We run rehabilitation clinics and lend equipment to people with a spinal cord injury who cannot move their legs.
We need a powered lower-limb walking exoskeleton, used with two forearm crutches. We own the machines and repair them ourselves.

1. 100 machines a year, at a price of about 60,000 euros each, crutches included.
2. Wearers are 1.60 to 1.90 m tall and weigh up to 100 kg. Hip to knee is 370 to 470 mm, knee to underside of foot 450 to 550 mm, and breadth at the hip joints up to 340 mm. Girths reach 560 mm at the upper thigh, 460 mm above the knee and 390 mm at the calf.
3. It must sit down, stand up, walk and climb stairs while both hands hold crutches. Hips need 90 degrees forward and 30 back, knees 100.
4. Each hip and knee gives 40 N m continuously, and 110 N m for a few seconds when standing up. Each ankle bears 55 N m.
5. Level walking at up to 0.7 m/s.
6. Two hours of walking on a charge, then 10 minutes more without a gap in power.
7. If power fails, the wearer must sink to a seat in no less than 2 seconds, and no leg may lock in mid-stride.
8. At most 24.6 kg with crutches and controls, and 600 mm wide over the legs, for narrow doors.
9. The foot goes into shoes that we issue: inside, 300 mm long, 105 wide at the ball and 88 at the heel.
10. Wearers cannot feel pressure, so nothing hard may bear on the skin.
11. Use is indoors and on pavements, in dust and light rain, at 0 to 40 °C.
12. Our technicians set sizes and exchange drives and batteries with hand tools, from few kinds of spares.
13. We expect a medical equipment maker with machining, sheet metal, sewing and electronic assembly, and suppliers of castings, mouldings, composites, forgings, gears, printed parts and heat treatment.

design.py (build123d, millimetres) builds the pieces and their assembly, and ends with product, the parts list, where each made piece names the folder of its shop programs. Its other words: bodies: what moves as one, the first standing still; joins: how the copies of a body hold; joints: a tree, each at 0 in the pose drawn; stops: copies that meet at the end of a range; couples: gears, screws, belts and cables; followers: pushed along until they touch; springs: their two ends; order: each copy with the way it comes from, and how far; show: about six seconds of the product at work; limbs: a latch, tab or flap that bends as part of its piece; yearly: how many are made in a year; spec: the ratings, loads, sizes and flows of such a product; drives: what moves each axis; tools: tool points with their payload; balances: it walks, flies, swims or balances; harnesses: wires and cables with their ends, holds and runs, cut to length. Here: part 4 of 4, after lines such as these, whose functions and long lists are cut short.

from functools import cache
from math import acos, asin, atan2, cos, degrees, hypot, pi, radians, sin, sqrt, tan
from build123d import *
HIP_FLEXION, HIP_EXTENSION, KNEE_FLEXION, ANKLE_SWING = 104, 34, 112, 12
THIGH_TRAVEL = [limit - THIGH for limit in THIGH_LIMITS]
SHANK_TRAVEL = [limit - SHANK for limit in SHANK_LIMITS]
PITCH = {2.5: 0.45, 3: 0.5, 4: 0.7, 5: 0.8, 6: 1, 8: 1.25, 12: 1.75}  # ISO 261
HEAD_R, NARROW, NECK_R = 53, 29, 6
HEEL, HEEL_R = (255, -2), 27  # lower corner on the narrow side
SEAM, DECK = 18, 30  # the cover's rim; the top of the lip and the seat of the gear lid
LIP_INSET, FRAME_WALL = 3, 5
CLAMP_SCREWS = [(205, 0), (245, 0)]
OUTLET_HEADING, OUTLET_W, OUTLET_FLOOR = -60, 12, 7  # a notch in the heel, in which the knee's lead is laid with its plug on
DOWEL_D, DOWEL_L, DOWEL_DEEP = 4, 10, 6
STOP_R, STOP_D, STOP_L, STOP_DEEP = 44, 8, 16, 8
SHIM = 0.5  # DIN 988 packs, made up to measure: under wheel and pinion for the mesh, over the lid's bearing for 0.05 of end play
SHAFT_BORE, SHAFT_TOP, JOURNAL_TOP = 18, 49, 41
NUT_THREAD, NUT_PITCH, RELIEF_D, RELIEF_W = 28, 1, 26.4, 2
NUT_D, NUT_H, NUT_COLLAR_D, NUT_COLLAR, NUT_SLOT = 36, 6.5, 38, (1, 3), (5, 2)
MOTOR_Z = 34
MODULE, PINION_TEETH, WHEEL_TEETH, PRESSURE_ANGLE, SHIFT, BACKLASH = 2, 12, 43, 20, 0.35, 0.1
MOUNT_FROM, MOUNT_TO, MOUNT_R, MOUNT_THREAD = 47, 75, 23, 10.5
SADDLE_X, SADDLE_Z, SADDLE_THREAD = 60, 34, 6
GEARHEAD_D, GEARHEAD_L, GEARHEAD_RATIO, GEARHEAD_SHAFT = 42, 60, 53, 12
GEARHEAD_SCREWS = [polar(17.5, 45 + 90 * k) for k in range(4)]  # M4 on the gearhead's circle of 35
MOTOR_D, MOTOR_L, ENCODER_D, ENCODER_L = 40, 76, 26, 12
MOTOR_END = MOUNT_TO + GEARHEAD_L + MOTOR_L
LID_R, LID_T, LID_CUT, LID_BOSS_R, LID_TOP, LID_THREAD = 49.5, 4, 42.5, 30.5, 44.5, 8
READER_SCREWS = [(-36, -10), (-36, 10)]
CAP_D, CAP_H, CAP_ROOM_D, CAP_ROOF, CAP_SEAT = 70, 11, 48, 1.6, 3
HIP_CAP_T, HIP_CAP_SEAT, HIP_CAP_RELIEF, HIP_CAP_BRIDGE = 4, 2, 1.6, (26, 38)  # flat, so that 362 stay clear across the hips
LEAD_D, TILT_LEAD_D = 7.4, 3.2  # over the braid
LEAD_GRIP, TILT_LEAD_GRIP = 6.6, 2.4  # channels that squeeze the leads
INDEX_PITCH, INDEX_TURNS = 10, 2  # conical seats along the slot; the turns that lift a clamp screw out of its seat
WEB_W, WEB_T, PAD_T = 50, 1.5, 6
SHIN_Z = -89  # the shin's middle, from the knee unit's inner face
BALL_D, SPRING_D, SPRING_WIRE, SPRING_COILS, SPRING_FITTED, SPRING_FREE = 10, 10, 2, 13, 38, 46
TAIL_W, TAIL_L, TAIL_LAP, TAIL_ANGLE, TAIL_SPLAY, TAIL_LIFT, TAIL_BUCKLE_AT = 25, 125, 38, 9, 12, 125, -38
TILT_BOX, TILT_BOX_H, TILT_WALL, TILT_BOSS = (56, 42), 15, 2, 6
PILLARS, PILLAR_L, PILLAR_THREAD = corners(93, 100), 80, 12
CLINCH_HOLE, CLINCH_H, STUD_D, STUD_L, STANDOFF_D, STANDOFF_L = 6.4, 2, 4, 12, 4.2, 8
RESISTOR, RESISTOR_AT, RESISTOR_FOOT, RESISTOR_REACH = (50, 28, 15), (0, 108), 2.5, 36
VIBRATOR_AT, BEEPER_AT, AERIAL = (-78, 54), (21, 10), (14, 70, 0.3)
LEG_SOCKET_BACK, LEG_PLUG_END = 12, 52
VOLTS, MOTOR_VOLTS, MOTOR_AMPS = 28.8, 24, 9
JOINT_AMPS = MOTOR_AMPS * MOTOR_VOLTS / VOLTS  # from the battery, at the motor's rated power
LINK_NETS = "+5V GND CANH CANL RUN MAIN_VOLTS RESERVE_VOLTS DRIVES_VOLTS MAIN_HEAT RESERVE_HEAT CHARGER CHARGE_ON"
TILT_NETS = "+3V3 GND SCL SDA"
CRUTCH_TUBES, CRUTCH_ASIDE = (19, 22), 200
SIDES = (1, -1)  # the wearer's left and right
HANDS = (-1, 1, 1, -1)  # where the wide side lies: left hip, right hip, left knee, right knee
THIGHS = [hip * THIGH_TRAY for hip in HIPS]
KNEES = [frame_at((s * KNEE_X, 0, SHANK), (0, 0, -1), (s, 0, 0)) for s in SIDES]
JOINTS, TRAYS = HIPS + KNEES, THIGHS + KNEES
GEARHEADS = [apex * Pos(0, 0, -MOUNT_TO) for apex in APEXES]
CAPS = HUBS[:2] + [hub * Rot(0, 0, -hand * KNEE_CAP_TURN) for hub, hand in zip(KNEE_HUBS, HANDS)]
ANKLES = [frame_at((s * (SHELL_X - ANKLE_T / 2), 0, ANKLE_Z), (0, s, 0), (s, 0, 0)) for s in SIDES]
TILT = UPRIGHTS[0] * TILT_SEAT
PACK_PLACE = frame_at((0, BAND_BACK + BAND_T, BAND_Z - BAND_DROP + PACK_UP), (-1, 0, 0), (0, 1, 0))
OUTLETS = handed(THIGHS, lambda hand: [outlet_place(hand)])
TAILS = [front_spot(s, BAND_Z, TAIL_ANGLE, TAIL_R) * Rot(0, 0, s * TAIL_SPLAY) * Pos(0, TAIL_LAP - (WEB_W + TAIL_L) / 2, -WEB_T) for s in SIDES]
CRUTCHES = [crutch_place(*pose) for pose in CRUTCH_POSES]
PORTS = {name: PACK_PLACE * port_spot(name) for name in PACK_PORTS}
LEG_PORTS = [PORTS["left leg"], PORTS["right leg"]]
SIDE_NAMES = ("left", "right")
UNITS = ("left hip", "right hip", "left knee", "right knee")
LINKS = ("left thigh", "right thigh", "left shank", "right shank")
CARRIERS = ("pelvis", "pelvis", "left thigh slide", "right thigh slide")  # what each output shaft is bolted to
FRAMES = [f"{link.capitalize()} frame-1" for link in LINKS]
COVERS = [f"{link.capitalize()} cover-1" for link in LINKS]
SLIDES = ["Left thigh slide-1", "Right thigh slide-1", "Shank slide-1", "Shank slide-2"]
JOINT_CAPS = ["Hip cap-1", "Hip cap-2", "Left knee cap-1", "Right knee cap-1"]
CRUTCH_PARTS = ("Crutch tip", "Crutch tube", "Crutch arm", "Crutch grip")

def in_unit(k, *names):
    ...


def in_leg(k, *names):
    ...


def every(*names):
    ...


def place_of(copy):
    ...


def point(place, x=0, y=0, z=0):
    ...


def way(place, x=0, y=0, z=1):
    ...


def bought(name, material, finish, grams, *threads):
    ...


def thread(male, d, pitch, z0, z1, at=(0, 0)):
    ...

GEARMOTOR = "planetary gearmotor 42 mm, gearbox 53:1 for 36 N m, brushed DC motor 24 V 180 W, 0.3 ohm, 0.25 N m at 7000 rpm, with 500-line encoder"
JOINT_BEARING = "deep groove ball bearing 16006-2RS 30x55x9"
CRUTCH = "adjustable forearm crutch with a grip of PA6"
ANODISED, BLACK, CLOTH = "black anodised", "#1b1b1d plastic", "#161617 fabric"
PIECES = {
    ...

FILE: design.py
    **{name: {"bought": size} for name, size in {
        "Stop pin": f"ISO2338 {STOP_D}x{STOP_L}", "Dowel": f"ISO2338 {DOWEL_D}x{DOWEL_L}",
        "Pivot nut": "ISO7040 M6", "Battery nut": "ISO10511 M4", "Ankle ball": f"BALL {BALL_D}", "Support insert": "INSERT M4x6", "Pack nut": "CLINCH M5",
        "Standoff": f"STANDOFF M3x{STANDOFF_L}", "Gland nut": "ISO4035 M8", "Socket nut": "ISO4035 M8x1", "Charge socket": "JACK 5.5x2.1",
        "Chassis stud": f"STUD M{STUD_D}x{STUD_L}", "Resistor stud": "STUD M3x10", "Resistor nut": "ISO10511 M3", "Rail nut": "DIN1587 M5",
        "Tilt board screw": "TAPPING 2.2x6.5"}.items()},
    **{f"{name} rivet": {**bought(f"semi-tubular belt rivet 4x{length} with a flat head of 12", "brass", "blackened steel", 1.5), "set": True}
       for name, length in (("Upper", 12), ("Lower", 10), ("Shell", 8), ("Calf", 6.5))},
    **{f"{name} shim": bought(f"shim washers DIN 988 {size}, a pack of about {SHIM}", "steel", "steel", grams)
       for name, size, grams in (("Wheel", "30x42", 2.7), ("Bearing", "45x55", 3), ("Pinion", "6x12", 0.3))},
    "Inner pivot screw": bought("button head screw with collar, ISO 7380-2 M6x20", "steel", "zinc steel", 5.5, thread(True, 6, PITCH[6], 0, -20)),
    "Pivot washer": bought("large washer ISO 7093 6.4x18x1.6", "steel", "steel", 2.8),
    "Gearhead": bought(GEARMOTOR, "steel", "steel", 300, *(thread(False, 4, PITCH[4], 0, -10, at) for at in GEARHEAD_SCREWS)),
    "Gearhead output": bought(GEARMOTOR, "steel", "steel", 220),
    "Motor stator": bought(GEARMOTOR, "steel", "blackened steel", 370),
    "Motor rotor": bought(GEARMOTOR, "copper", "copper", 140),
    "Motor encoder": bought(GEARMOTOR, "PA6", BLACK, 12),
    "Bearing outer ring": bought(JOINT_BEARING, "steel", "steel", 56),
    "Bearing inner ring": bought(JOINT_BEARING, "steel", "steel", 29),
    "Needle cup": bought("drawn cup needle roller bearing HK2012 20x26x12", "steel", "steel", 14),
    "Wheel key": bought("parallel key DIN 6885 B 8x7x14", "steel", "steel", 6),
    "Sensor ring": bought("magnetic ring 36x44x3.5 of an absolute angle sensor", "steel", "dark grey plastic", 12),
    "Read head": bought("read head of an absolute magnetic angle sensor, 3.3 V, SSI", "PA6", "blue plastic", 5),
    "Jog switch": bought("sealed miniature toggle switch (on)-off-(on), 28 V 0.4 A", "PA6", BLACK, 5, thread(True, 6, 0.75, 3, -FRAME_WALL)),
    "Jog boot": bought("sealing boot with nut M6x0.75", "brass", "black rubber", 1, thread(False, 6, 0.75, 0, 4)),
    "Tilt gland": bought(f"cable gland M8x1.25 for up to {TILT_LEAD_D} mm", "brass", "blackened steel", 6, thread(True, 8, PITCH[8], 0, -7)),
    "Leg socket": bought("sealed M17 panel socket, 6 contacts of 14 A", "brass", "blackened steel", 24, thread(True, 17, 1, 0, -8), thread(True, 17, 1, 13, 2.5)),
    "Leg socket nut": bought("panel nut M17x1", "brass", "steel", 3, thread(False, 17, 1, 0, 3)),
    "Leg plug": bought("sealed M17 cable plug, 6 contacts of 14 A", "PA6", BLACK, 35, thread(False, 17, 1, 4, 13)),
    "Pack seal": bought("EPDM H-section sealing strip for 2.5 mm panels, joined to a ring", "rubber EPDM", "black rubber", 18),
    "Sound membrane": bought("self-adhesive waterproof acoustic membrane 30x30", "PET", BLACK, 0.3),
    "Socket cap": bought("push-on sealing cap for a DC socket", "silicone", "black rubber", 0.5),
    "Tie saddle": bought("screw-on cable tie mount", "PA6", "white plastic", 0.5),
    "Band saddle": bought("screw-on cable tie mount, black", "PA6", BLACK, 0.5),
    **{name: bought(f"welded loop buckle for {WEB_W} mm webbing", "steel", "blackened steel", 13) for name in ("Upper buckle", "Lower buckle", "Calf buckle", "Belt buckle")},
    "Front buckle": bought(f"ladder buckle for {TAIL_W} mm webbing", "acetal (POM)", BLACK, 4),
    "Thrust washer": bought("PTFE thrust washer 12x24x1.5", "PTFE", "white plastic", 0.5),
    "Pillar": bought(f"hexagon spacer M4x{PILLAR_L}, tapped at both ends", "aluminium", "aluminium", 9,
                     thread(False, 4, PITCH[4], 0, PILLAR_THREAD), thread(False, 4, PITCH[4], PILLAR_L, PILLAR_L - PILLAR_THREAD)),
    "Main battery": bought("lithium-ion battery 8S3P 28.8 V 10 Ah, 30 A and 60 A for seconds, in a hard case, with protection circuit and thermistor", "ABS", "blue plastic", 1400),
    "Reserve battery": bought("hard-case lithium-polymer battery pack 6S 22.2 V 2.2 Ah 30C with protection circuit and thermistor", "ABS", "grey plastic", 390),
    "Brake resistor": bought("aluminium-housed wirewound resistor 3.3 ohm 50 W", "aluminium", "aluminium", 32),
    "Vibrator": bought("coin vibration motor 12 mm, 3 V 0.25 W", "steel", "steel", 2),
    "Aerial": bought("self-adhesive flexible antenna 868 MHz with a U.FL lead", "copper", "copper", 1),
    "Main switch": bought("latching push switch 16 mm, 36 V 2 A", "steel", "red plastic", 14, thread(True, 16, 1, 0, -10)),
    "Switch nut": bought("panel nut M16x1", "brass", "steel", 3, thread(False, 16, 1, 0, 3)),
    "Crutch tip": bought(CRUTCH, "rubber", "black rubber", 95),
    "Crutch tube": bought(CRUTCH, "aluminium", ANODISED, 230),
    "Crutch arm": bought(CRUTCH, "PA6", BLACK, 210),
    "Crutch grip": bought(CRUTCH, "PA6", "#4a1418 plastic", 88),
    "Mode keypad": bought("sealed programmable radio keypad 34 mm, 868 MHz, with four keys, a coin cell and an adhesive pad", "ABS", BLACK, 15),
}
for webbing in ("Upper strap", "Lower strap", "Calf strap", "Buckle tab", "Shell strap", "Shell tape", "Waist belt", "Waist tab", "Chest belt", "Front strap", "Pad binding"):
    PIECES[webbing]["flexible"] = True
for name in ("Cover screw", "Pack lid screw", "Keeper screw", "Tilt box screw", "Block screw", "Ankle screw", "Cap screw", "Belt screw", "Lead clamp screw", "Rail nut"):
    PIECES[name]["finish"] = "blackened steel"
PIECES["Output shaft"]["threads"] = [thread(True, NUT_THREAD, NUT_PITCH, SHAFT_TOP, JOURNAL_TOP + RELIEF_W)]
PIECES["Lock nut"]["threads"] = [thread(False, NUT_THREAD, NUT_PITCH, 0, NUT_H)]

LEG_FREE = [{f"{side} crutch": CRUTCH_ASIDE, f"{side} front strap": TAIL_LIFT} for side in SIDE_NAMES]
LEG_RAISED = [{f"{side} crutch": CRUTCH_ASIDE, f"{side} hip": 50} for side in SIDE_NAMES]  # lengths are set, and the ankle is free, with the foot off the floor
BODIES = {"pelvis": []}
JOINS, AXES, STOPS, COUPLES, DRIVES, FOLLOWERS, SPRINGS, LIMBS = [], [], [], [], [], [], [], []


def join(how, host, *guests):
    JOINS.extend([guest, host, how] for guest in guests)


def cuff(k, level_name):
    return in_leg(k, *(f"{level_name} {part}" for part in ("holder", "holder screw", "pad", "strap", "rivet", "buckle")))


for k, (unit, link, carrier, joint) in enumerate(zip(UNITS, LINKS, CARRIERS, JOINTS)):
    n, slide, travel = k + 1, f"{link} slide", THIGH_TRAVEL if k < 2 else SHANK_TRAVEL
    BODIES[link] = [FRAMES[k], COVERS[k], *in_unit(
        k, "Cover screw", "Stop pin", "Dowel", "Bearing outer ring", "Motor mount", "Mount screw", "Needle cup", "Gearhead", "Motor stator", "Motor encoder",
        "Gearhead screw", "Gear lid", "Lid screw", "Read head", "Read head screw", "Tie saddle", "Saddle screw", "Drive board", "Drive board screw",
        "Jog switch", "Jog boot", "Bearing shim", "Grease seal", "Cuff spacer")]
    BODIES[slide] = [SLIDES[k]]
    BODIES[carrier] += [JOINT_CAPS[k], *in_unit(k, "Output shaft", "Wheel key", "Bevel wheel", "Bearing inner ring", "Lock nut", "Sensor ring", "Link screw",
                                                "Wheel shim", "Shaft liner")]
    BODIES[f"{unit} pinion"] = in_unit(k, "Bevel pinion", "Gearhead output", "Pinion shim")
    BODIES[f"{unit} rotor"] = in_unit(k, "Motor rotor")
    clamps = {f"{link} {which} clamp": screw_copy for which, screw_copy in zip(("upper", "lower"), in_unit(k, "Clamp screw"))}
    BODIES.update({name: [screw_copy] for name, screw_copy in clamps.items()})
    join("press", FRAMES[k], in_unit(k, "Bearing outer ring")[0], *in_unit(k, "Stop pin", "Dowel"))
    join("press", f"Motor mount-{n}", *in_unit(k, "Needle cup"))
    join("glue", f"Motor mount-{n}", f"Grease seal-{n}")
    join("glue", f"Output shaft-{n}", f"Shaft liner-{n}")
    join("glue", f"Lock nut-{n}", f"Sensor ring-{n}")
    AXES += [  # a length is set with its two clamp screws backed out of their seats
        *({"name": name, "type": "screw", "on": link, "moves": name, "at": point(place_of(screw_copy)), "axis": way(place_of(screw_copy)),
           "pitch": PITCH[8], "range": [0, 360 * INDEX_TURNS]} for name, screw_copy in clamps.items()),
        {"name": unit, "type": "hinge", "on": carrier, "moves": link, "at": point(joint), "axis": [-1 if k < 2 else 1, 0, 0],
         "range": [-HIP_EXTENSION, HIP_FLEXION] if k < 2 else [0, KNEE_FLEXION], **({"after": LEG_FREE[k]} if k < 2 else {})},
        *({"name": f"{unit} {part}", "type": "hinge", "on": link, "moves": f"{unit} {part}", "at": point(GEARHEADS[k], z=z), "axis": way(GEARHEADS[k])}
          for part, z in (("pinion", 0), ("rotor", -GEARHEAD_L))),
        {"name": f"{link} length", "type": "slide", "on": link, "moves": slide, "at": point(TRAYS[k], *CLAMP_SCREWS[0]), "axis": way(TRAYS[k], 1, 0, 0),
         "range": travel, "after": {**LEG_RAISED[k % 2], **dict.fromkeys(clamps, 360 * INDEX_TURNS)}, "holds_by": [FRAMES[k], SLIDES[k]]}]
    STOPS += [{"joint": f"{link} length", "at": at, "between": [SLIDES[k], screw_copy]} for at, screw_copy in zip(travel[::-1], in_unit(k, "Clamp screw"))]
    COUPLES += [
        {"follows": f"{unit} pinion", "drive": unit, "ratio": HANDS[k] * WHEEL_TEETH / PINION_TEETH, "between": in_unit(k, "Bevel pinion", "Bevel wheel")},
        {"follows": f"{unit} rotor", "drive": f"{unit} pinion", "ratio": GEARHEAD_RATIO, "between": in_unit(k, "Motor rotor", "Gearhead output"), "unit": True}]
    # 0.25 N m x 190 x 0.85 = 40 N m; 0.78 N m for seconds gives 125; 7000 rpm / 190 = 221 degrees a second
    # unpowered, the winding (0.3 ohm, 0.029 N m/A), closed through its limiter, yields at an estimated 35 degrees a second under 40 N m, some 2.5 s down to a seat,
    # and at 70 under 100 (15 A), which takes only 1.3 s of the 2 asked
    DRIVES.append({"joint": unit, "by": in_unit(k, "Motor stator", "Motor rotor"), "rated": 40, "peak": 125, "speed": 215, "brake": False})

for k, side in enumerate(SIDE_NAMES):
    n, shell, slide = k + 1, f"{side.capitalize()} calf shell-1", f"{side} shank slide"
    BODIES[f"{side} thigh"] += cuff(k, "Upper") + in_leg(k, "Lead clamp", "Lead clamp screw")
    BODIES[f"{side} thigh slide"] += cuff(k, "Lower") + in_leg(k, "Cap screw")
    BODIES[f"{side} shank"] += in_leg(k, "Knee bracket", "Bracket screw", "Knee support", "Support insert", "Support screw", "Shin pad",
                                      "Calf strap", "Buckle tab", "Buckle pad", "Calf rivet", "Calf buckle", "Bracket pad")
    BODIES[slide] += [shell, *in_leg(k, "Shell screw", "Calf pad", "Shell rivet", "Ankle body", "Ankle screw", "Ankle bush", "Outer pivot screw", "Inner pivot screw",
                                     "Thrust washer", "Pivot washer", "Pivot nut", "Ankle spring", "Spring screw", "Shell strap", "Shell tape")]
    BODIES[f"{side} foot"] = [f"{side.capitalize()} footplate-1", *in_leg(k, "Stirrup", "Sole screw", "Heel cup", "Heel liner", "Heel pad")]
    AXES.append({"name": f"{side} ankle", "type": "hinge", "on": slide, "moves": f"{side} foot", "at": point(ANKLES[k]), "axis": [-1, 0, 0], "range": [-ANKLE_SWING, ANKLE_SWING],
                 "after": LEG_RAISED[k], "holds_by": "load"})  # the wearer rolls over it; in the swing the rear spring holds the foot level
    STOPS += [{"joint": f"{side} ankle", "at": at, "between": in_leg(k, "Stirrup", "Ankle body")} for at in (-ANKLE_SWING, ANKLE_SWING)]
    for ball_copy, spring in zip(in_leg(k, "Ankle ball"), in_leg(k, "Ankle spring")):
        at = point(place_of(ball_copy))
        name = f"{side} ankle {'rear' if at[1] > 0 else 'front'} ball"
        BODIES[name] = [ball_copy]
        AXES.append({"name": name, "type": "slide", "on": slide, "moves": name, "at": at, "axis": [0, 0, 1], "range": [0, 3.8]})
        FOLLOWERS.append({"joint": name, "between": [ball_copy, f"Stirrup-{n}"], "toward": -1})
        SPRINGS.append({"copy": spring, "from": [name, point(place_of(spring))], "to": [slide, point(place_of(spring), z=SPRING_FITTED)]})
    BODIES[f"{side} crutch"] = in_leg(k, *CRUTCH_PARTS)  # free in the wearer's hand
    AXES.append({"name": f"{side} crutch", "type": "slide", "on": "pelvis", "moves": f"{side} crutch", "at": point(CRUTCHES[k]),
                 "axis": [SIDES[k], 0, 0], "range": [0, CRUTCH_ASIDE], "loose": True, "holds_by": "hand"})
    root = TAIL_L / 2 - TAIL_LAP - 10  # under the pad's edge the strap's free end folds up when the wearer sits
    LIMBS.append({"name": f"{side} front strap", "of": f"Front strap-{n}", "box": [[-TAIL_W, -TAIL_L, -1], [TAIL_W, root, WEB_T + 1]],
                  "at": point(TAILS[k], 0, root, WEB_T), "axis": way(TAILS[k], -1, 0, 0), "range": [0, TAIL_LIFT], "with": [f"Front buckle-{n}"]})
    for level_name in ("Upper", "Lower"):
        join("stake", f"{level_name} holder-{n}", *in_leg(k, f"{level_name} rivet"))
        join("glue", f"{level_name} strap-{n}", f"{level_name} pad-{n}")  # hook-and-loop, over the rivets' heads
    join("stake", f"Knee support-{n}", *in_leg(k, "Calf rivet"))
    join("glue", f"Knee bracket-{n}", f"Bracket pad-{n}")  # hook-and-loop
    join("glue", f"{side.capitalize()} footplate-1", f"Heel cup-{n}")
    join("glue", f"Heel cup-{n}", f"Heel liner-{n}", f"Heel pad-{n}")
    join("glue", f"Hip cap-{n}", f"Hip pad-{n}")  # hook-and-loop
    join("sew", f"Front strap-{n}", f"Front buckle-{n}", "Front pad-1")
    join("press", f"Knee support-{n}", *in_leg(k, "Support insert"))  # melted in
    join("glue", f"Knee support-{n}", f"Shin pad-{n}")  # hook-and-loop
    join("sew", f"Buckle tab-{n}", f"Buckle pad-{n}")
    join("stake", shell, *in_leg(k, "Shell rivet"))
    join("glue", f"Shell tape-{n}", f"Calf pad-{n}")  # hook-and-loop
    join("glue", f"Upright-{n}", f"Side pad-{n}")  # hook-and-loop
join("sew", "Front pad-1", "Waist belt-1", "Chest belt-1")  # along its right half, so that a buckle can be drawn up over the left
join("sew", "Front pad-1", *every("Pad binding"))
join("glue", "Pelvic band-1", "Band pad-1")  # hook-and-loop, which peels off to reach the screws
join("glue", "Pack base-1", "Back pad-1")  # hook-and-loop
join("glue", "Pack base-1", "Aerial-1", "Pack seal-1")
join("glue", "Pack lid-1", "Sound membrane-1")
join("glue", "Pack chassis-1", "Battery cradle-1", "Vibrator-1")
join("glue", "Battery cradle-1", "Main battery-1", "Reserve battery-1")  # hook-and-loop, from which a worn battery peels off
join("glue", "Main clamp-1", "Clamp pad-1")
join("glue", "Reserve clamp-1", "Clamp pad-2")
join("press", "Pack chassis-1", *every("Pack nut", "Chassis stud", "Resistor stud", "Standoff"))  # self-clinching
BODIES["right crutch"] += every("Mode keypad")
join("glue", "Crutch grip-2", "Mode keypad-1")
BODIES["socket cap"] = every("Socket cap")  # pulled off for charging
AXES.append({"name": "socket cap", "type": "slide", "on": "pelvis", "moves": "socket cap", "at": point(PORTS["charger"]), "axis": way(PORTS["charger"]),
             "range": [0, 80], "loose": True, "holds_by": every("Socket cap", "Charge socket")})


# ---------------------------------------------------------------- order of assembly
def put(names, place=None, toward=(0, 0, 1), travel=70):
    """One step; toward is in the first copy's own axes, or in those of place."""
    names = [names] if isinstance(names, str) else names
    return {"put": names, "from": way(place or place_of(names[0]), *toward), "travel": travel}


def fit(names, travel=40):
    """Steps that bring each copy in along its own axis, those of one piece and one direction together."""
    steps = {}
    for name in names:
        steps.setdefault((name.rpartition("-")[0], *way(place_of(name))), []).append(name)
    return [put(together, travel=travel) for together in steps.values()]


def group(name, first, *steps):
    return {"group": name, "steps": [{"put": [first]}, *steps]}


DOWN = (0, 0, -1)


def unit_steps(k):
    unit, joint, n = UNITS[k], JOINTS[k], k + 1
    mine = lambda *names: in_unit(k, *names)
    inner, outer = map(list, zip(mine("Bearing outer ring"), mine("Bearing inner ring")))
    front_cup, rear_cup = mine("Needle cup")
    link = f"Upright-{n}" if k < 2 else SLIDES[k - 2]
    return [
        group(f"{unit} motor", f"Motor mount-{n}", put(front_cup), put(rear_cup, toward=DOWN),
              put(mine("Gearhead", "Gearhead output", "Motor stator", "Motor rotor", "Motor encoder"), toward=DOWN),
              *fit(mine("Gearhead screw", "Pinion shim", "Bevel pinion", "Grease seal", "Tie saddle", "Saddle screw"))),
        group(f"{unit} lid", f"Gear lid-{n}", put(mine("Bearing shim"), toward=DOWN), put(outer, toward=DOWN)),
        group(unit, FRAMES[k], *fit(mine("Stop pin", "Dowel")), put(inner), put(mine("Output shaft"), toward=DOWN), put(mine("Wheel shim")),
              {"put": mine("Wheel key"), "path": [[6 * v for v in way(joint, 1, 0, 0)], [60 * v for v in way(joint)]]}, put(mine("Bevel wheel")),
              {"put": mine("Jog switch"), "path": [[14 * v for v in way(joint, 0, -HANDS[k], 0)], [60 * v for v in way(TRAYS[k])]]},
              *fit(mine("Jog boot", "Drive board", "Drive board screw")),
              put(f"@{unit} motor", joint), *fit(mine("Mount screw")), put(f"@{unit} lid", joint),
              *fit(mine("Lid screw", "Lock nut", "Sensor ring", "Read head", "Read head screw")), put(mine("Shaft liner")),
              put(link, joint, DOWN), *fit(mine("Link screw")))]


def leg_steps(k):
    side, n, knee, thigh, world = SIDE_NAMES[k], k + 1, KNEES[k], THIGHS[k], Pos()
    mine = lambda *names: in_leg(k, *names)
    outer_bush, inner_bush = mine("Ankle bush")
    wound = lambda *names: [{"put": mine(name), "in_place": "wound"} for name in names]
    cuffs = [group(f"{side} {name.lower()} cuff", f"{name} holder-{n}", *wound(f"{name} strap"), *fit(mine(f"{name} rivet", f"{name} buckle")))
             for name in ("Upper", "Lower")]
    return [
        *unit_steps(k), *unit_steps(k + 2), *cuffs,
        group(f"{side} foot", f"Stirrup-{n}", put(f"{side.capitalize()} footplate-1", toward=DOWN), *fit(mine("Sole screw", "Heel cup", "Heel liner"), 110), put(mine("Heel pad"), world, travel=110),
              put(mine("Ankle body"), world), put(outer_bush, toward=DOWN), *fit(mine("Outer pivot screw", "Ankle ball", "Ankle spring", "Spring screw"), 70),
              put(mine("Shank slide")), *fit(mine("Ankle screw")), put(f"{side.capitalize()} calf shell-1", world, travel=320), *fit(mine("Shell screw"), 20),
              put(mine("Thrust washer"), world, (0, -1, 0)), put(inner_bush, toward=DOWN), *fit(mine("Inner pivot screw", "Pivot washer", "Pivot nut"), 25),
              *wound("Shell tape"), *fit(mine("Shell rivet")), put(mine("Calf pad"), world, (0, -1, 2), 260), *wound("Shell strap")),
        group(f"{side} knee support", f"Knee support-{n}", *fit(mine("Support insert")), *wound("Calf strap", "Buckle tab"),
              *fit(mine("Calf rivet", "Calf buckle", "Buckle pad")), put(mine("Shin pad"), world, travel=120)),
        group(f"{side} leg", f"@{side} hip", *fit(mine("Band block", "Block screw")),
              put(f"@{side} knee", thigh, DOWN, 100), *fit(in_unit(k, "Clamp screw")),
              put(f"@{side} foot", knee, DOWN), *fit(in_unit(k + 2, "Clamp screw", "Cuff spacer") + in_unit(k, "Cuff spacer")),
              *fit(mine("Lead clamp", "Lead clamp screw")), *(put(f"@{side} {name} cuff", thigh, DOWN, 100) for name in ("upper", "lower")),
              *fit(mine("Upper holder screw", "Lower holder screw", "Knee bracket", "Bracket screw", "Bracket pad")),
              put(f"@{side} knee support", thigh, (0, -HANDS[k], -1), 120), *fit(mine("Support screw")), *wound("Upper pad", "Lower pad"))]


ORDER = [
    *leg_steps(0), *leg_steps(1),
    group("chassis", "Pack chassis-1", *fit(every("Pack nut")), put(every("Standoff", "Chassis stud", "Resistor stud"), toward=DOWN),
          *fit(every("Brake resistor", "Resistor nut", "Pillar", "Supply board", "Main board", "Pack board screw", "Vibrator", "Battery cradle"), 90)),
    *(group(f"{name.lower()} clamp", f"{name} clamp-1", put(f"Clamp pad-{k + 1}", toward=DOWN, travel=90)) for k, name in enumerate(("Main", "Reserve"))),
    group("pack lid", "Pack lid-1", put("Sound membrane-1")),
    group("tilt sensor", "Tilt box-1", *fit(every("Tilt board", "Tilt board screw"))),
    {"put": ["Pelvic band-1"]}, *fit(every("Band saddle", "Band saddle screw")),
    put("Pack base-1", PACK_PLACE), put("Aerial-1"), put("@chassis", PACK_PLACE), *fit(every("Pack screw")),
    *fit(every("Leg socket", "Tilt gland", "Main switch", "Charge socket")), *fit(every("Leg socket nut", "Gland nut", "Switch nut", "Socket nut", "Socket cap"), 25),
    *(step for k, side in enumerate(SIDE_NAMES) for step in (put(f"@{side} leg", Pos(), (0, -1, 0), 400), *fit(in_leg(k, "Band screw", "Rail screw", "Rail nut")))),
    *fit(every("Leg plug")), put("@tilt sensor", TILT), *fit(every("Main battery", "Reserve battery"), 90),
    put("@main clamp", PACK_PLACE, travel=90), put("@reserve clamp", PACK_PLACE, travel=90), *fit(every("Battery nut"), 90),
    *fit(every("Tilt lid", "Tilt box screw") + JOINT_CAPS + every("Hip cap screw", "Cap screw")),
    *fit(COVERS + ["Pack seal-1"], 90), put("@pack lid", PACK_PLACE, travel=90), *fit(every("Cover screw", "Pack lid screw"), 15),
    {"put": every("Waist belt", "Waist tab"), "in_place": "wound"}, *fit(every("Belt plate", "Belt screw")), put("Band pad-1", Pos(), travel=400), *fit(every("Side pad", "Hip pad", "Back pad")),
    {"put": ["Chest belt-1"], "in_place": "wound"}, *fit(every("Belt keeper", "Keeper screw")), put("Front pad-1", Pos(), travel=250),
    *(put(name, toward=DOWN) for name in every("Front strap")), *fit(every("Pad binding", "Front buckle", "Belt buckle")),
    *(put(in_leg(k, *CRUTCH_PARTS), Pos(), (s, -1, 0), 300) for k, s in enumerate(SIDES)), put("Mode keypad-1"),
]

# ---------------------------------------------------------------- wiring
# Rails    28.8 V, 30 A: main battery, relay K1, soft-start switch Q2, and 15 A to each leg; a joint's board limits its draw to 14 A, for 2 s
#          the 22.2 V reserve takes over through an ideal diode, without a gap, when the main battery falls under it or drops out
#          time-lag fuses, 30 A for each battery and 15 A for each leg, are no larger than their plugs and wires, and carry twice that for 5 s
#          what the drives return and no battery takes goes through a chopper to the brake resistor: 36 V at most, up to 380 W
#          5 V 0.6 A: supply board's converter, behind the main switch, which also holds K1 and Q2 on and so stops the drives in two ways
#          3.3 V: a converter on each drive board (0.6 A), a regulator on the main board
#          33.6 V 2 A from the charger locks the drives out, and reaches the batteries only while the main board finds both at 0 to 45 C
# Motors   9 A, 27 A for a second: two BTN8982 on the joint's own board, J3 (XT30), motor lead; no brake: without power a relay closes each on itself through a 19 A limiter
# Sensors  encoder: J4, encoder lead; angle sensor: J5, sensor lead; jog switch: J6, jog lead; tilt: main board J2, tilt lead
# Bus      from an M17 plug on the pack to each hip, and from its J2 on to the knee: two fine-stranded wires and two contacts a pole, and a twisted pair
#          they lie loose in the lined shafts, and are clamped untwisted at the middle of the joint's range
HARNESSES = []
POWER, SIGNAL = "AWG18 silicone", "AWG26 PTFE"
COLOURS = ("red", "black", "yellow", "green", "white", "blue", "orange", "brown", "violet", "grey", "pink", "white")


def harness(name, after, ends, runs, wires, holds=None, **more):
    HARNESSES.append({"name": name.capitalize(), "after": after, "ends": ends, "holds": holds or {}, "runs": runs, "wires": wires, **more})


def socket(board, ref, **more):
    return {"board": board, "ref": ref, **more}


def terminal(copy, by, place, at, out, row, pitch):
    return {"on": copy, "by": by, "at": point(place, *at), "out": way(place, *out), "row": way(place, *row), "pitch": pitch}


def hold(place, at, along, **by):
    return {**by, "at": point(place, *at), "along": way(place, *along)}


def led(place, *points, hand=1):
    return [point(place, x, hand * y, z) for x, y, z in points]


def cores(a, b, nets, size=SIGNAL, amps=0.1, first=1):
    """Wires from pin to like pin."""
    return [[net, f"{a}.{pin}", f"{b}.{pin}", f"{size} {COLOURS[pin - 1]}", amps] for pin, net in enumerate(nets.split(), first)]


def leg_lead(name, after, ends, runs, amps, holds=None, rail="+28V"):
    """Power and CAN between the ends source and drive."""
    wires = [[net, f"source.{pin}", f"drive.{pin}", f"{POWER} {colour}", amps / 2] for net, pins, colour in ((rail, (1, 4), "red"), ("GND", (2, 5), "black")) for pin in pins]
    pair = {"kind": "2x0.14 twisted pair robot cable", "d": 2.4, "from": "source", "to": "drive", "cores": [["CANH", "3", "3", "yellow", 0.1], ["CANL", "6", "6", "green", 0.1]]}
    harness(name, after, ends, runs, wires, holds, cables=[pair])


for k, (unit, joint, tray, hand) in enumerate(zip(UNITS, JOINTS, TRAYS, HANDS)):
    n, s, board = k + 1, SIDES[k % 2], f"Drive board-{k + 1}"
    if k < 2:
        port = LEG_PORTS[k]
        leg_lead(f"{SIDE_NAMES[k]} socket lead", "@tilt sensor",
                 {"source": socket("Supply board-1", f"J{5 + k}"), "drive": terminal(f"Leg socket-{n}", "lead", port, (0, 0, -LEG_SOCKET_BACK), DOWN, (0, 1, 0), 2.4)},
                 [["source", 80, *led(PACK_PLACE, (-s * 64, 71, 50), (-s * 82, 70, 36)), "drive"]], 2 * JOINT_AMPS, rail=f"{SIDE_NAMES[k].upper()}_28V")
        source = {"on": f"Leg socket-{n}", "drawn": f"Leg plug-{n}", "by": "M17 6", "at": point(port, z=LEG_PLUG_END), "out": way(port)}
        loop, grip = [[s * x, y, z] for x, y, z in ((184, 56, 1034), (214, 36, 1030), (220, 12, 1003), (200, 0, 974), (188, 0, 950))], (sum(HIP_CAP_BRIDGE) / 2, 0, -LEAD_GRIP / 2)
        feed = [{"via": ["source", 138, [s * 200, 170, 1042], [s * 178, 122, 1033], "band", 198, *loop, "cap"], "cover": "braid"}]
        more = {"band": hold(place_of(f"Band saddle-{n}"), (0, 7 * s, 7.8), (0, 1, 0), tie=f"Band saddle-{n}")}
    else:  # a bow behind the thigh slide takes up the length setting
        source, outlet, clamp = socket(f"Drive board-{k - 1}", "J2"), OUTLETS[k - 2], f"Lead clamp-{k - 1}"
        grip = ((CAP_D + CAP_ROOM_D) / 4, 0, LEAD_GRIP / 2)
        feed = [["source", 96, *led(THIGHS[k - 2], (256, 14, 51), (247, 6, 30), (256, -4, 15), hand=HANDS[k - 2]), "heel"],
                {"via": ["heel", 215, *led(THIGHS[k - 2], (295, -72, 10), (330, -92, 4), (362, -62, -6), hand=HANDS[k - 2]), "cap"], "cover": "braid"}]
        more = {"heel": hold(outlet, (HEEL_R - 1, 0, OUTLET_FLOOR + LEAD_GRIP / 2), (1, 0, 0), by=clamp, after=clamp)}
    leg_lead(f"{unit} lead", "@tilt sensor" if k < 2 else f"Cuff spacer-{k - 1}", {"source": source, "drive": socket(board, "J1", fitted_in_place=True)},
             [*feed, ["cap", 172 if k < 2 else 176, *led(CAPS[k], (12, 0, grip[2] + 0.7), (1, 0, grip[2] - 8.3)),
                      *led(joint, (0, 0, 10), (0, 0, 44), (4, 3, 57), (16, 12, 58), (28, 19, 49), (38, 26, 39), hand=hand), "tie"],
              ["tie", 99, *led(tray, (105, 31, 38), (143, 29, 44), hand=hand), "drive"]], JOINT_AMPS * (2 - k // 2),
             {"cap": hold(CAPS[k], grip, (1, 0, 0), by=JOINT_CAPS[k], after=JOINT_CAPS[k]),
              "tie": hold(joint, (SADDLE_X + 7, hand * (MOUNT_R + 7.4), SADDLE_Z), (1, 0, 0), tie=f"Tie saddle-{n}"), **more})
    built = in_unit(k, "Link screw")[-1]
    harness(f"{unit} sensor lead", built,
            {"reader": terminal(f"Read head-{n}", "lead", joint, (READER_SCREWS[0][0], hand * 6.5, 44), (0, hand, 0), (1, 0, 0), 1), "drive": socket(board, "J5")},
            [["reader", 60, *led(joint, (-29, 25, 41), hand=hand), "tape"],
             ["tape", 104, *led(joint, (25, 39, 36), hand=hand), *led(tray, (70, 44, 30), hand=hand), "wall", 60, *led(tray, (125, 42, 31), (142, 32, 33), hand=hand), "drive"]],
            cores("reader", "drive", "+3V3 GND CLOCK ANGLE"),
            {"tape": hold(joint, (0, hand * 37, DECK + LID_T + 1.2), (1, 0, 0), by="tape", on=f"Gear lid-{n}"),
             "wall": hold(tray, (100, hand * (HEAD_R - FRAME_WALL - 1.2), DECK - 2), (1, 0, 0), by="tape", on=FRAMES[k])})
    harness(f"{unit} motor lead", built,
            {"motor": terminal(f"Motor stator-{n}", "solder", joint, (MOTOR_END, hand * 16.5, MOTOR_Z), (1, 0, 0), (0, 0, 1), 5), "drive": socket(board, "J3")},
            [{"via": ["motor", 42, *led(tray, (229, 23, 44), hand=hand), "drive"], "cover": "twisted"}],
            cores("motor", "drive", "MOTOR_A MOTOR_B", "AWG16 PTFE", MOTOR_AMPS))
    harness(f"{unit} encoder lead", built,
            {"encoder": terminal(f"Motor encoder-{n}", "lead", joint * Pos(MOTOR_END + 7, 0, MOTOR_Z) * Rot(-hand * 130, 0, 0), (0, 0, ENCODER_D / 2), (0, 0, 1), (1, 0, 0), 1),
             "drive": socket(board, "J4")},
            [["encoder", 60 if k < 2 else 50, *led(tray, (208, 24, 25), (194, 28, 31), hand=hand), "drive"]], cores("encoder", "drive", "+3V3 GND ENC_A ENC_B"))
    harness(f"{unit} jog lead", built,
            {"switch": terminal(f"Jog switch-{n}", "solder", place_of(f"Jog switch-{n}"), (0, 0, -FRAME_WALL - 10), DOWN, (0, 1, 0), 3), "drive": socket(board, "J6")},
            [["switch", 40, *led(tray, (121, 28, 17), (133, 27, 28), hand=hand), "drive"]], cores("switch", "drive", "FLEX GND EXTEND"))

for name, at, plug, sensor, cuts in (("Main", (-33, -32, 52), "J1", "J8", (85, 100)), ("Reserve", (50, 10, 50), "J2", "J9", (43, 60))):
    harness(f"{name} battery lead", "Battery nut-4",
            {"cells": terminal(f"{name} battery-1", "lead", PACK_PLACE, at, (0, 1, 0), (1, 0, 0), 4.8),
             "power": socket("Supply board-1", plug), "heat": socket("Supply board-1", sensor)},
            [["cells", cuts[0], "power"], ["cells", cuts[1], "heat"]],
            [["GND", "cells.1", "power.1", "AWG12 silicone black", 4 * JOINT_AMPS], [f"{name.upper()}_IN", "cells.2", "power.2", "AWG12 silicone red", 4 * JOINT_AMPS],
             [f"{name.upper()}_HEAT", "cells.3", "heat.1", f"{SIGNAL} white", 0.01], ["GND", "cells.4", "heat.2", f"{SIGNAL} black", 0.01]])

for name, copy, back, ref, nets, size, amps, cut in (("switch", "Main switch-1", 22, "J4", "STANDBY SWITCHED", "AWG24", 0.3, 75),
                                                     ("charger", "Charge socket-1", 13, "J3", "CHARGE_IN GND", "AWG20", 2, 85)):
    harness(f"{name} lead", "@tilt sensor", {"panel": terminal(copy, "solder", PORTS[name], (0, 0, -back), DOWN, (0, 1, 0), 4), "supply": socket("Supply board-1", ref)},
            [{"via": ["panel", cut, point(PORTS[name], -17, 0, -50), "supply"], "cover": "twisted"}], cores("panel", "supply", nets, size, amps))
harness("brake lead", "@tilt sensor",
        {"supply": socket("Supply board-1", "J10"),
         **{end: terminal("Brake resistor-1", "solder", place_of("Brake resistor-1"), (k * (RESISTOR_REACH - 2), 0, RESISTOR[2] / 2 + 1.2), (0, 0, 1), (1, 0, 0), 1)
            for end, k in (("near", -1), ("far", 1))}},
        [["supply", 70, *led(PACK_PLACE, (-24, 98, 48)), "near"], ["supply", 90, *led(PACK_PLACE, (12, 98, 52)), "far"]],
        [["DUMP", "supply.1", "far.1", f"{POWER} blue", 4], ["DRIVES", "supply.2", "near.1", f"{POWER} red", 4]])
harness("board link", "@tilt sensor", {"supply": socket("Supply board-1", "J7"), "main": socket("Main board-1", "J1")},
        [["supply", 50, *led(PACK_PLACE, (-53, 23, 38)), "main"]], cores("supply", "main", LINK_NETS, amps=0.2))
harness("vibrator lead", "@tilt sensor",
        {"motor": terminal("Vibrator-1", "lead", place_of("Vibrator-1"), (0, -6, 2), (0, -1, 0), (1, 0, 0), 1), "main": socket("Main board-1", "J3")},
        [["motor", 50, *led(PACK_PLACE, (-79, 34, 16), (-80, 22, 28)), "main"]], cores("motor", "main", "+3V3 SHAKE_SINK"))
harness("aerial lead", "@tilt sensor",
        {"main": socket("Main board-1", "J4", exit=way(PACK_PLACE, 0, -1, 0)),
         "aerial": terminal("Aerial-1", "lead", place_of("Aerial-1"), (0, 0, AERIAL[2]), (0, 0, 1), (1, 0, 0), 1)},
        [["main", 100, *led(PACK_PLACE, (-52, -24, 20), (-70, -27, 30), (-100, -30, 26)), "aerial"]], [],
        cables=[{"kind": "coax 1.13", "d": 1.13, "from": "main", "to": "aerial", "amps": 0.05}])
harness("tilt lead", "@tilt sensor", {"main": socket("Main board-1", "J2", fitted_in_place=True), "tilt": socket("Tilt board-1", "J1")},
        [["main", 65, *led(PACK_PLACE, (-92, 25, 33), (-100, 39, 25)), "gland"],
         {"via": ["gland", 145, [152, 172, 1020], [162, 124, 1032], "band", 112, [184, 52, 1062], [197, 40, 1092], "box"], "cover": "braid"}, ["box", 18, "tilt"]],
        cores("main", "tilt", TILT_NETS),
        {"gland": hold(PORTS["tilt"], (0, 0, 3), (0, 0, 1), by="Tilt gland-1"),
         "band": hold(place_of("Band saddle-1"), (-3.8, -7, 5.5), (0, 1, 0), tie="Band saddle-1"),
         "box": hold(TILT, (0, (TILT_WALL - TILT_BOX[1]) / 2, TILT_BOX_H - TILT_LEAD_GRIP / 2), (0, 1, 0), by="Tilt box-1")})


def pose(left, right, seconds):
    """Hip, knee and ankle angles of each leg."""
    return {"move": {f"{side} {name}": angle for side, leg in zip(SIDE_NAMES, (left, right)) for name, angle in zip(("hip", "knee", "ankle"), leg)}, "seconds": seconds}


STAND, SWING, STRIKE, PUSH, CLIMB = (0, 0, 0), (30, 58, 10), (22, 6, -8), (-12, 0, 12), (55, 78, 8)
SHOW = [{"move": {"left crutch": 150}, "seconds": 0.5}, pose(SWING, STAND, 0.6), pose(STRIKE, PUSH, 0.6), pose(STAND, SWING, 0.6), pose(PUSH, STRIKE, 0.6), pose(SWING, STAND, 0.6),
        pose(STRIKE, PUSH, 0.6), pose(STAND, CLIMB, 0.9), pose(STAND, STAND, 0.7), pose(CLIMB, STAND, 0.8), pose(STAND, STAND, 0.7)]

# the thigh, and the shank with the foot, of a wearer of 100 kg
WEARER = [{"on": f"{name}-{k + 1}", "at": point(link, x, 0, SHIN_Z), "payload_kg": kg}
          for k in range(2) for name, link, x, kg in (("Upper holder", THIGHS[k], 180, 10), ("Knee bracket", KNEES[k], 250, 6))]

product = {
    "name": "Powered hip and knee walking exoskeleton",
    "yearly": 100,
    "pieces": PIECES,
    "bodies": BODIES,
    "joins": JOINS,
    "joints": AXES,
    "stops": STOPS,
    "couples": COUPLES,
    "followers": FOLLOWERS,
    "springs": SPRINGS,
    "limbs": LIMBS,
    "drives": DRIVES,
    "tools": WEARER,
    "balances": True,  # it walks; its wearer keeps the balance with the crutches
    "harnesses": HARNESSES,
    "order": ORDER,
    "show": SHOW,
    "spec": {"grams": 24600, "volts": 28.8, "run_hours": 2,
             "loads": [{"joint": unit, "newton_metres": 40} for unit in UNITS[::2]] + [
                 {"joint": "left ankle", "newton_metres": 55}, {"on": "Upper holder-1", "newtons": 960, "way": [0, 1, 0]},
                 {"on": "Knee bracket-1", "newtons": 960, "way": [0, -1, 0]}]},
}
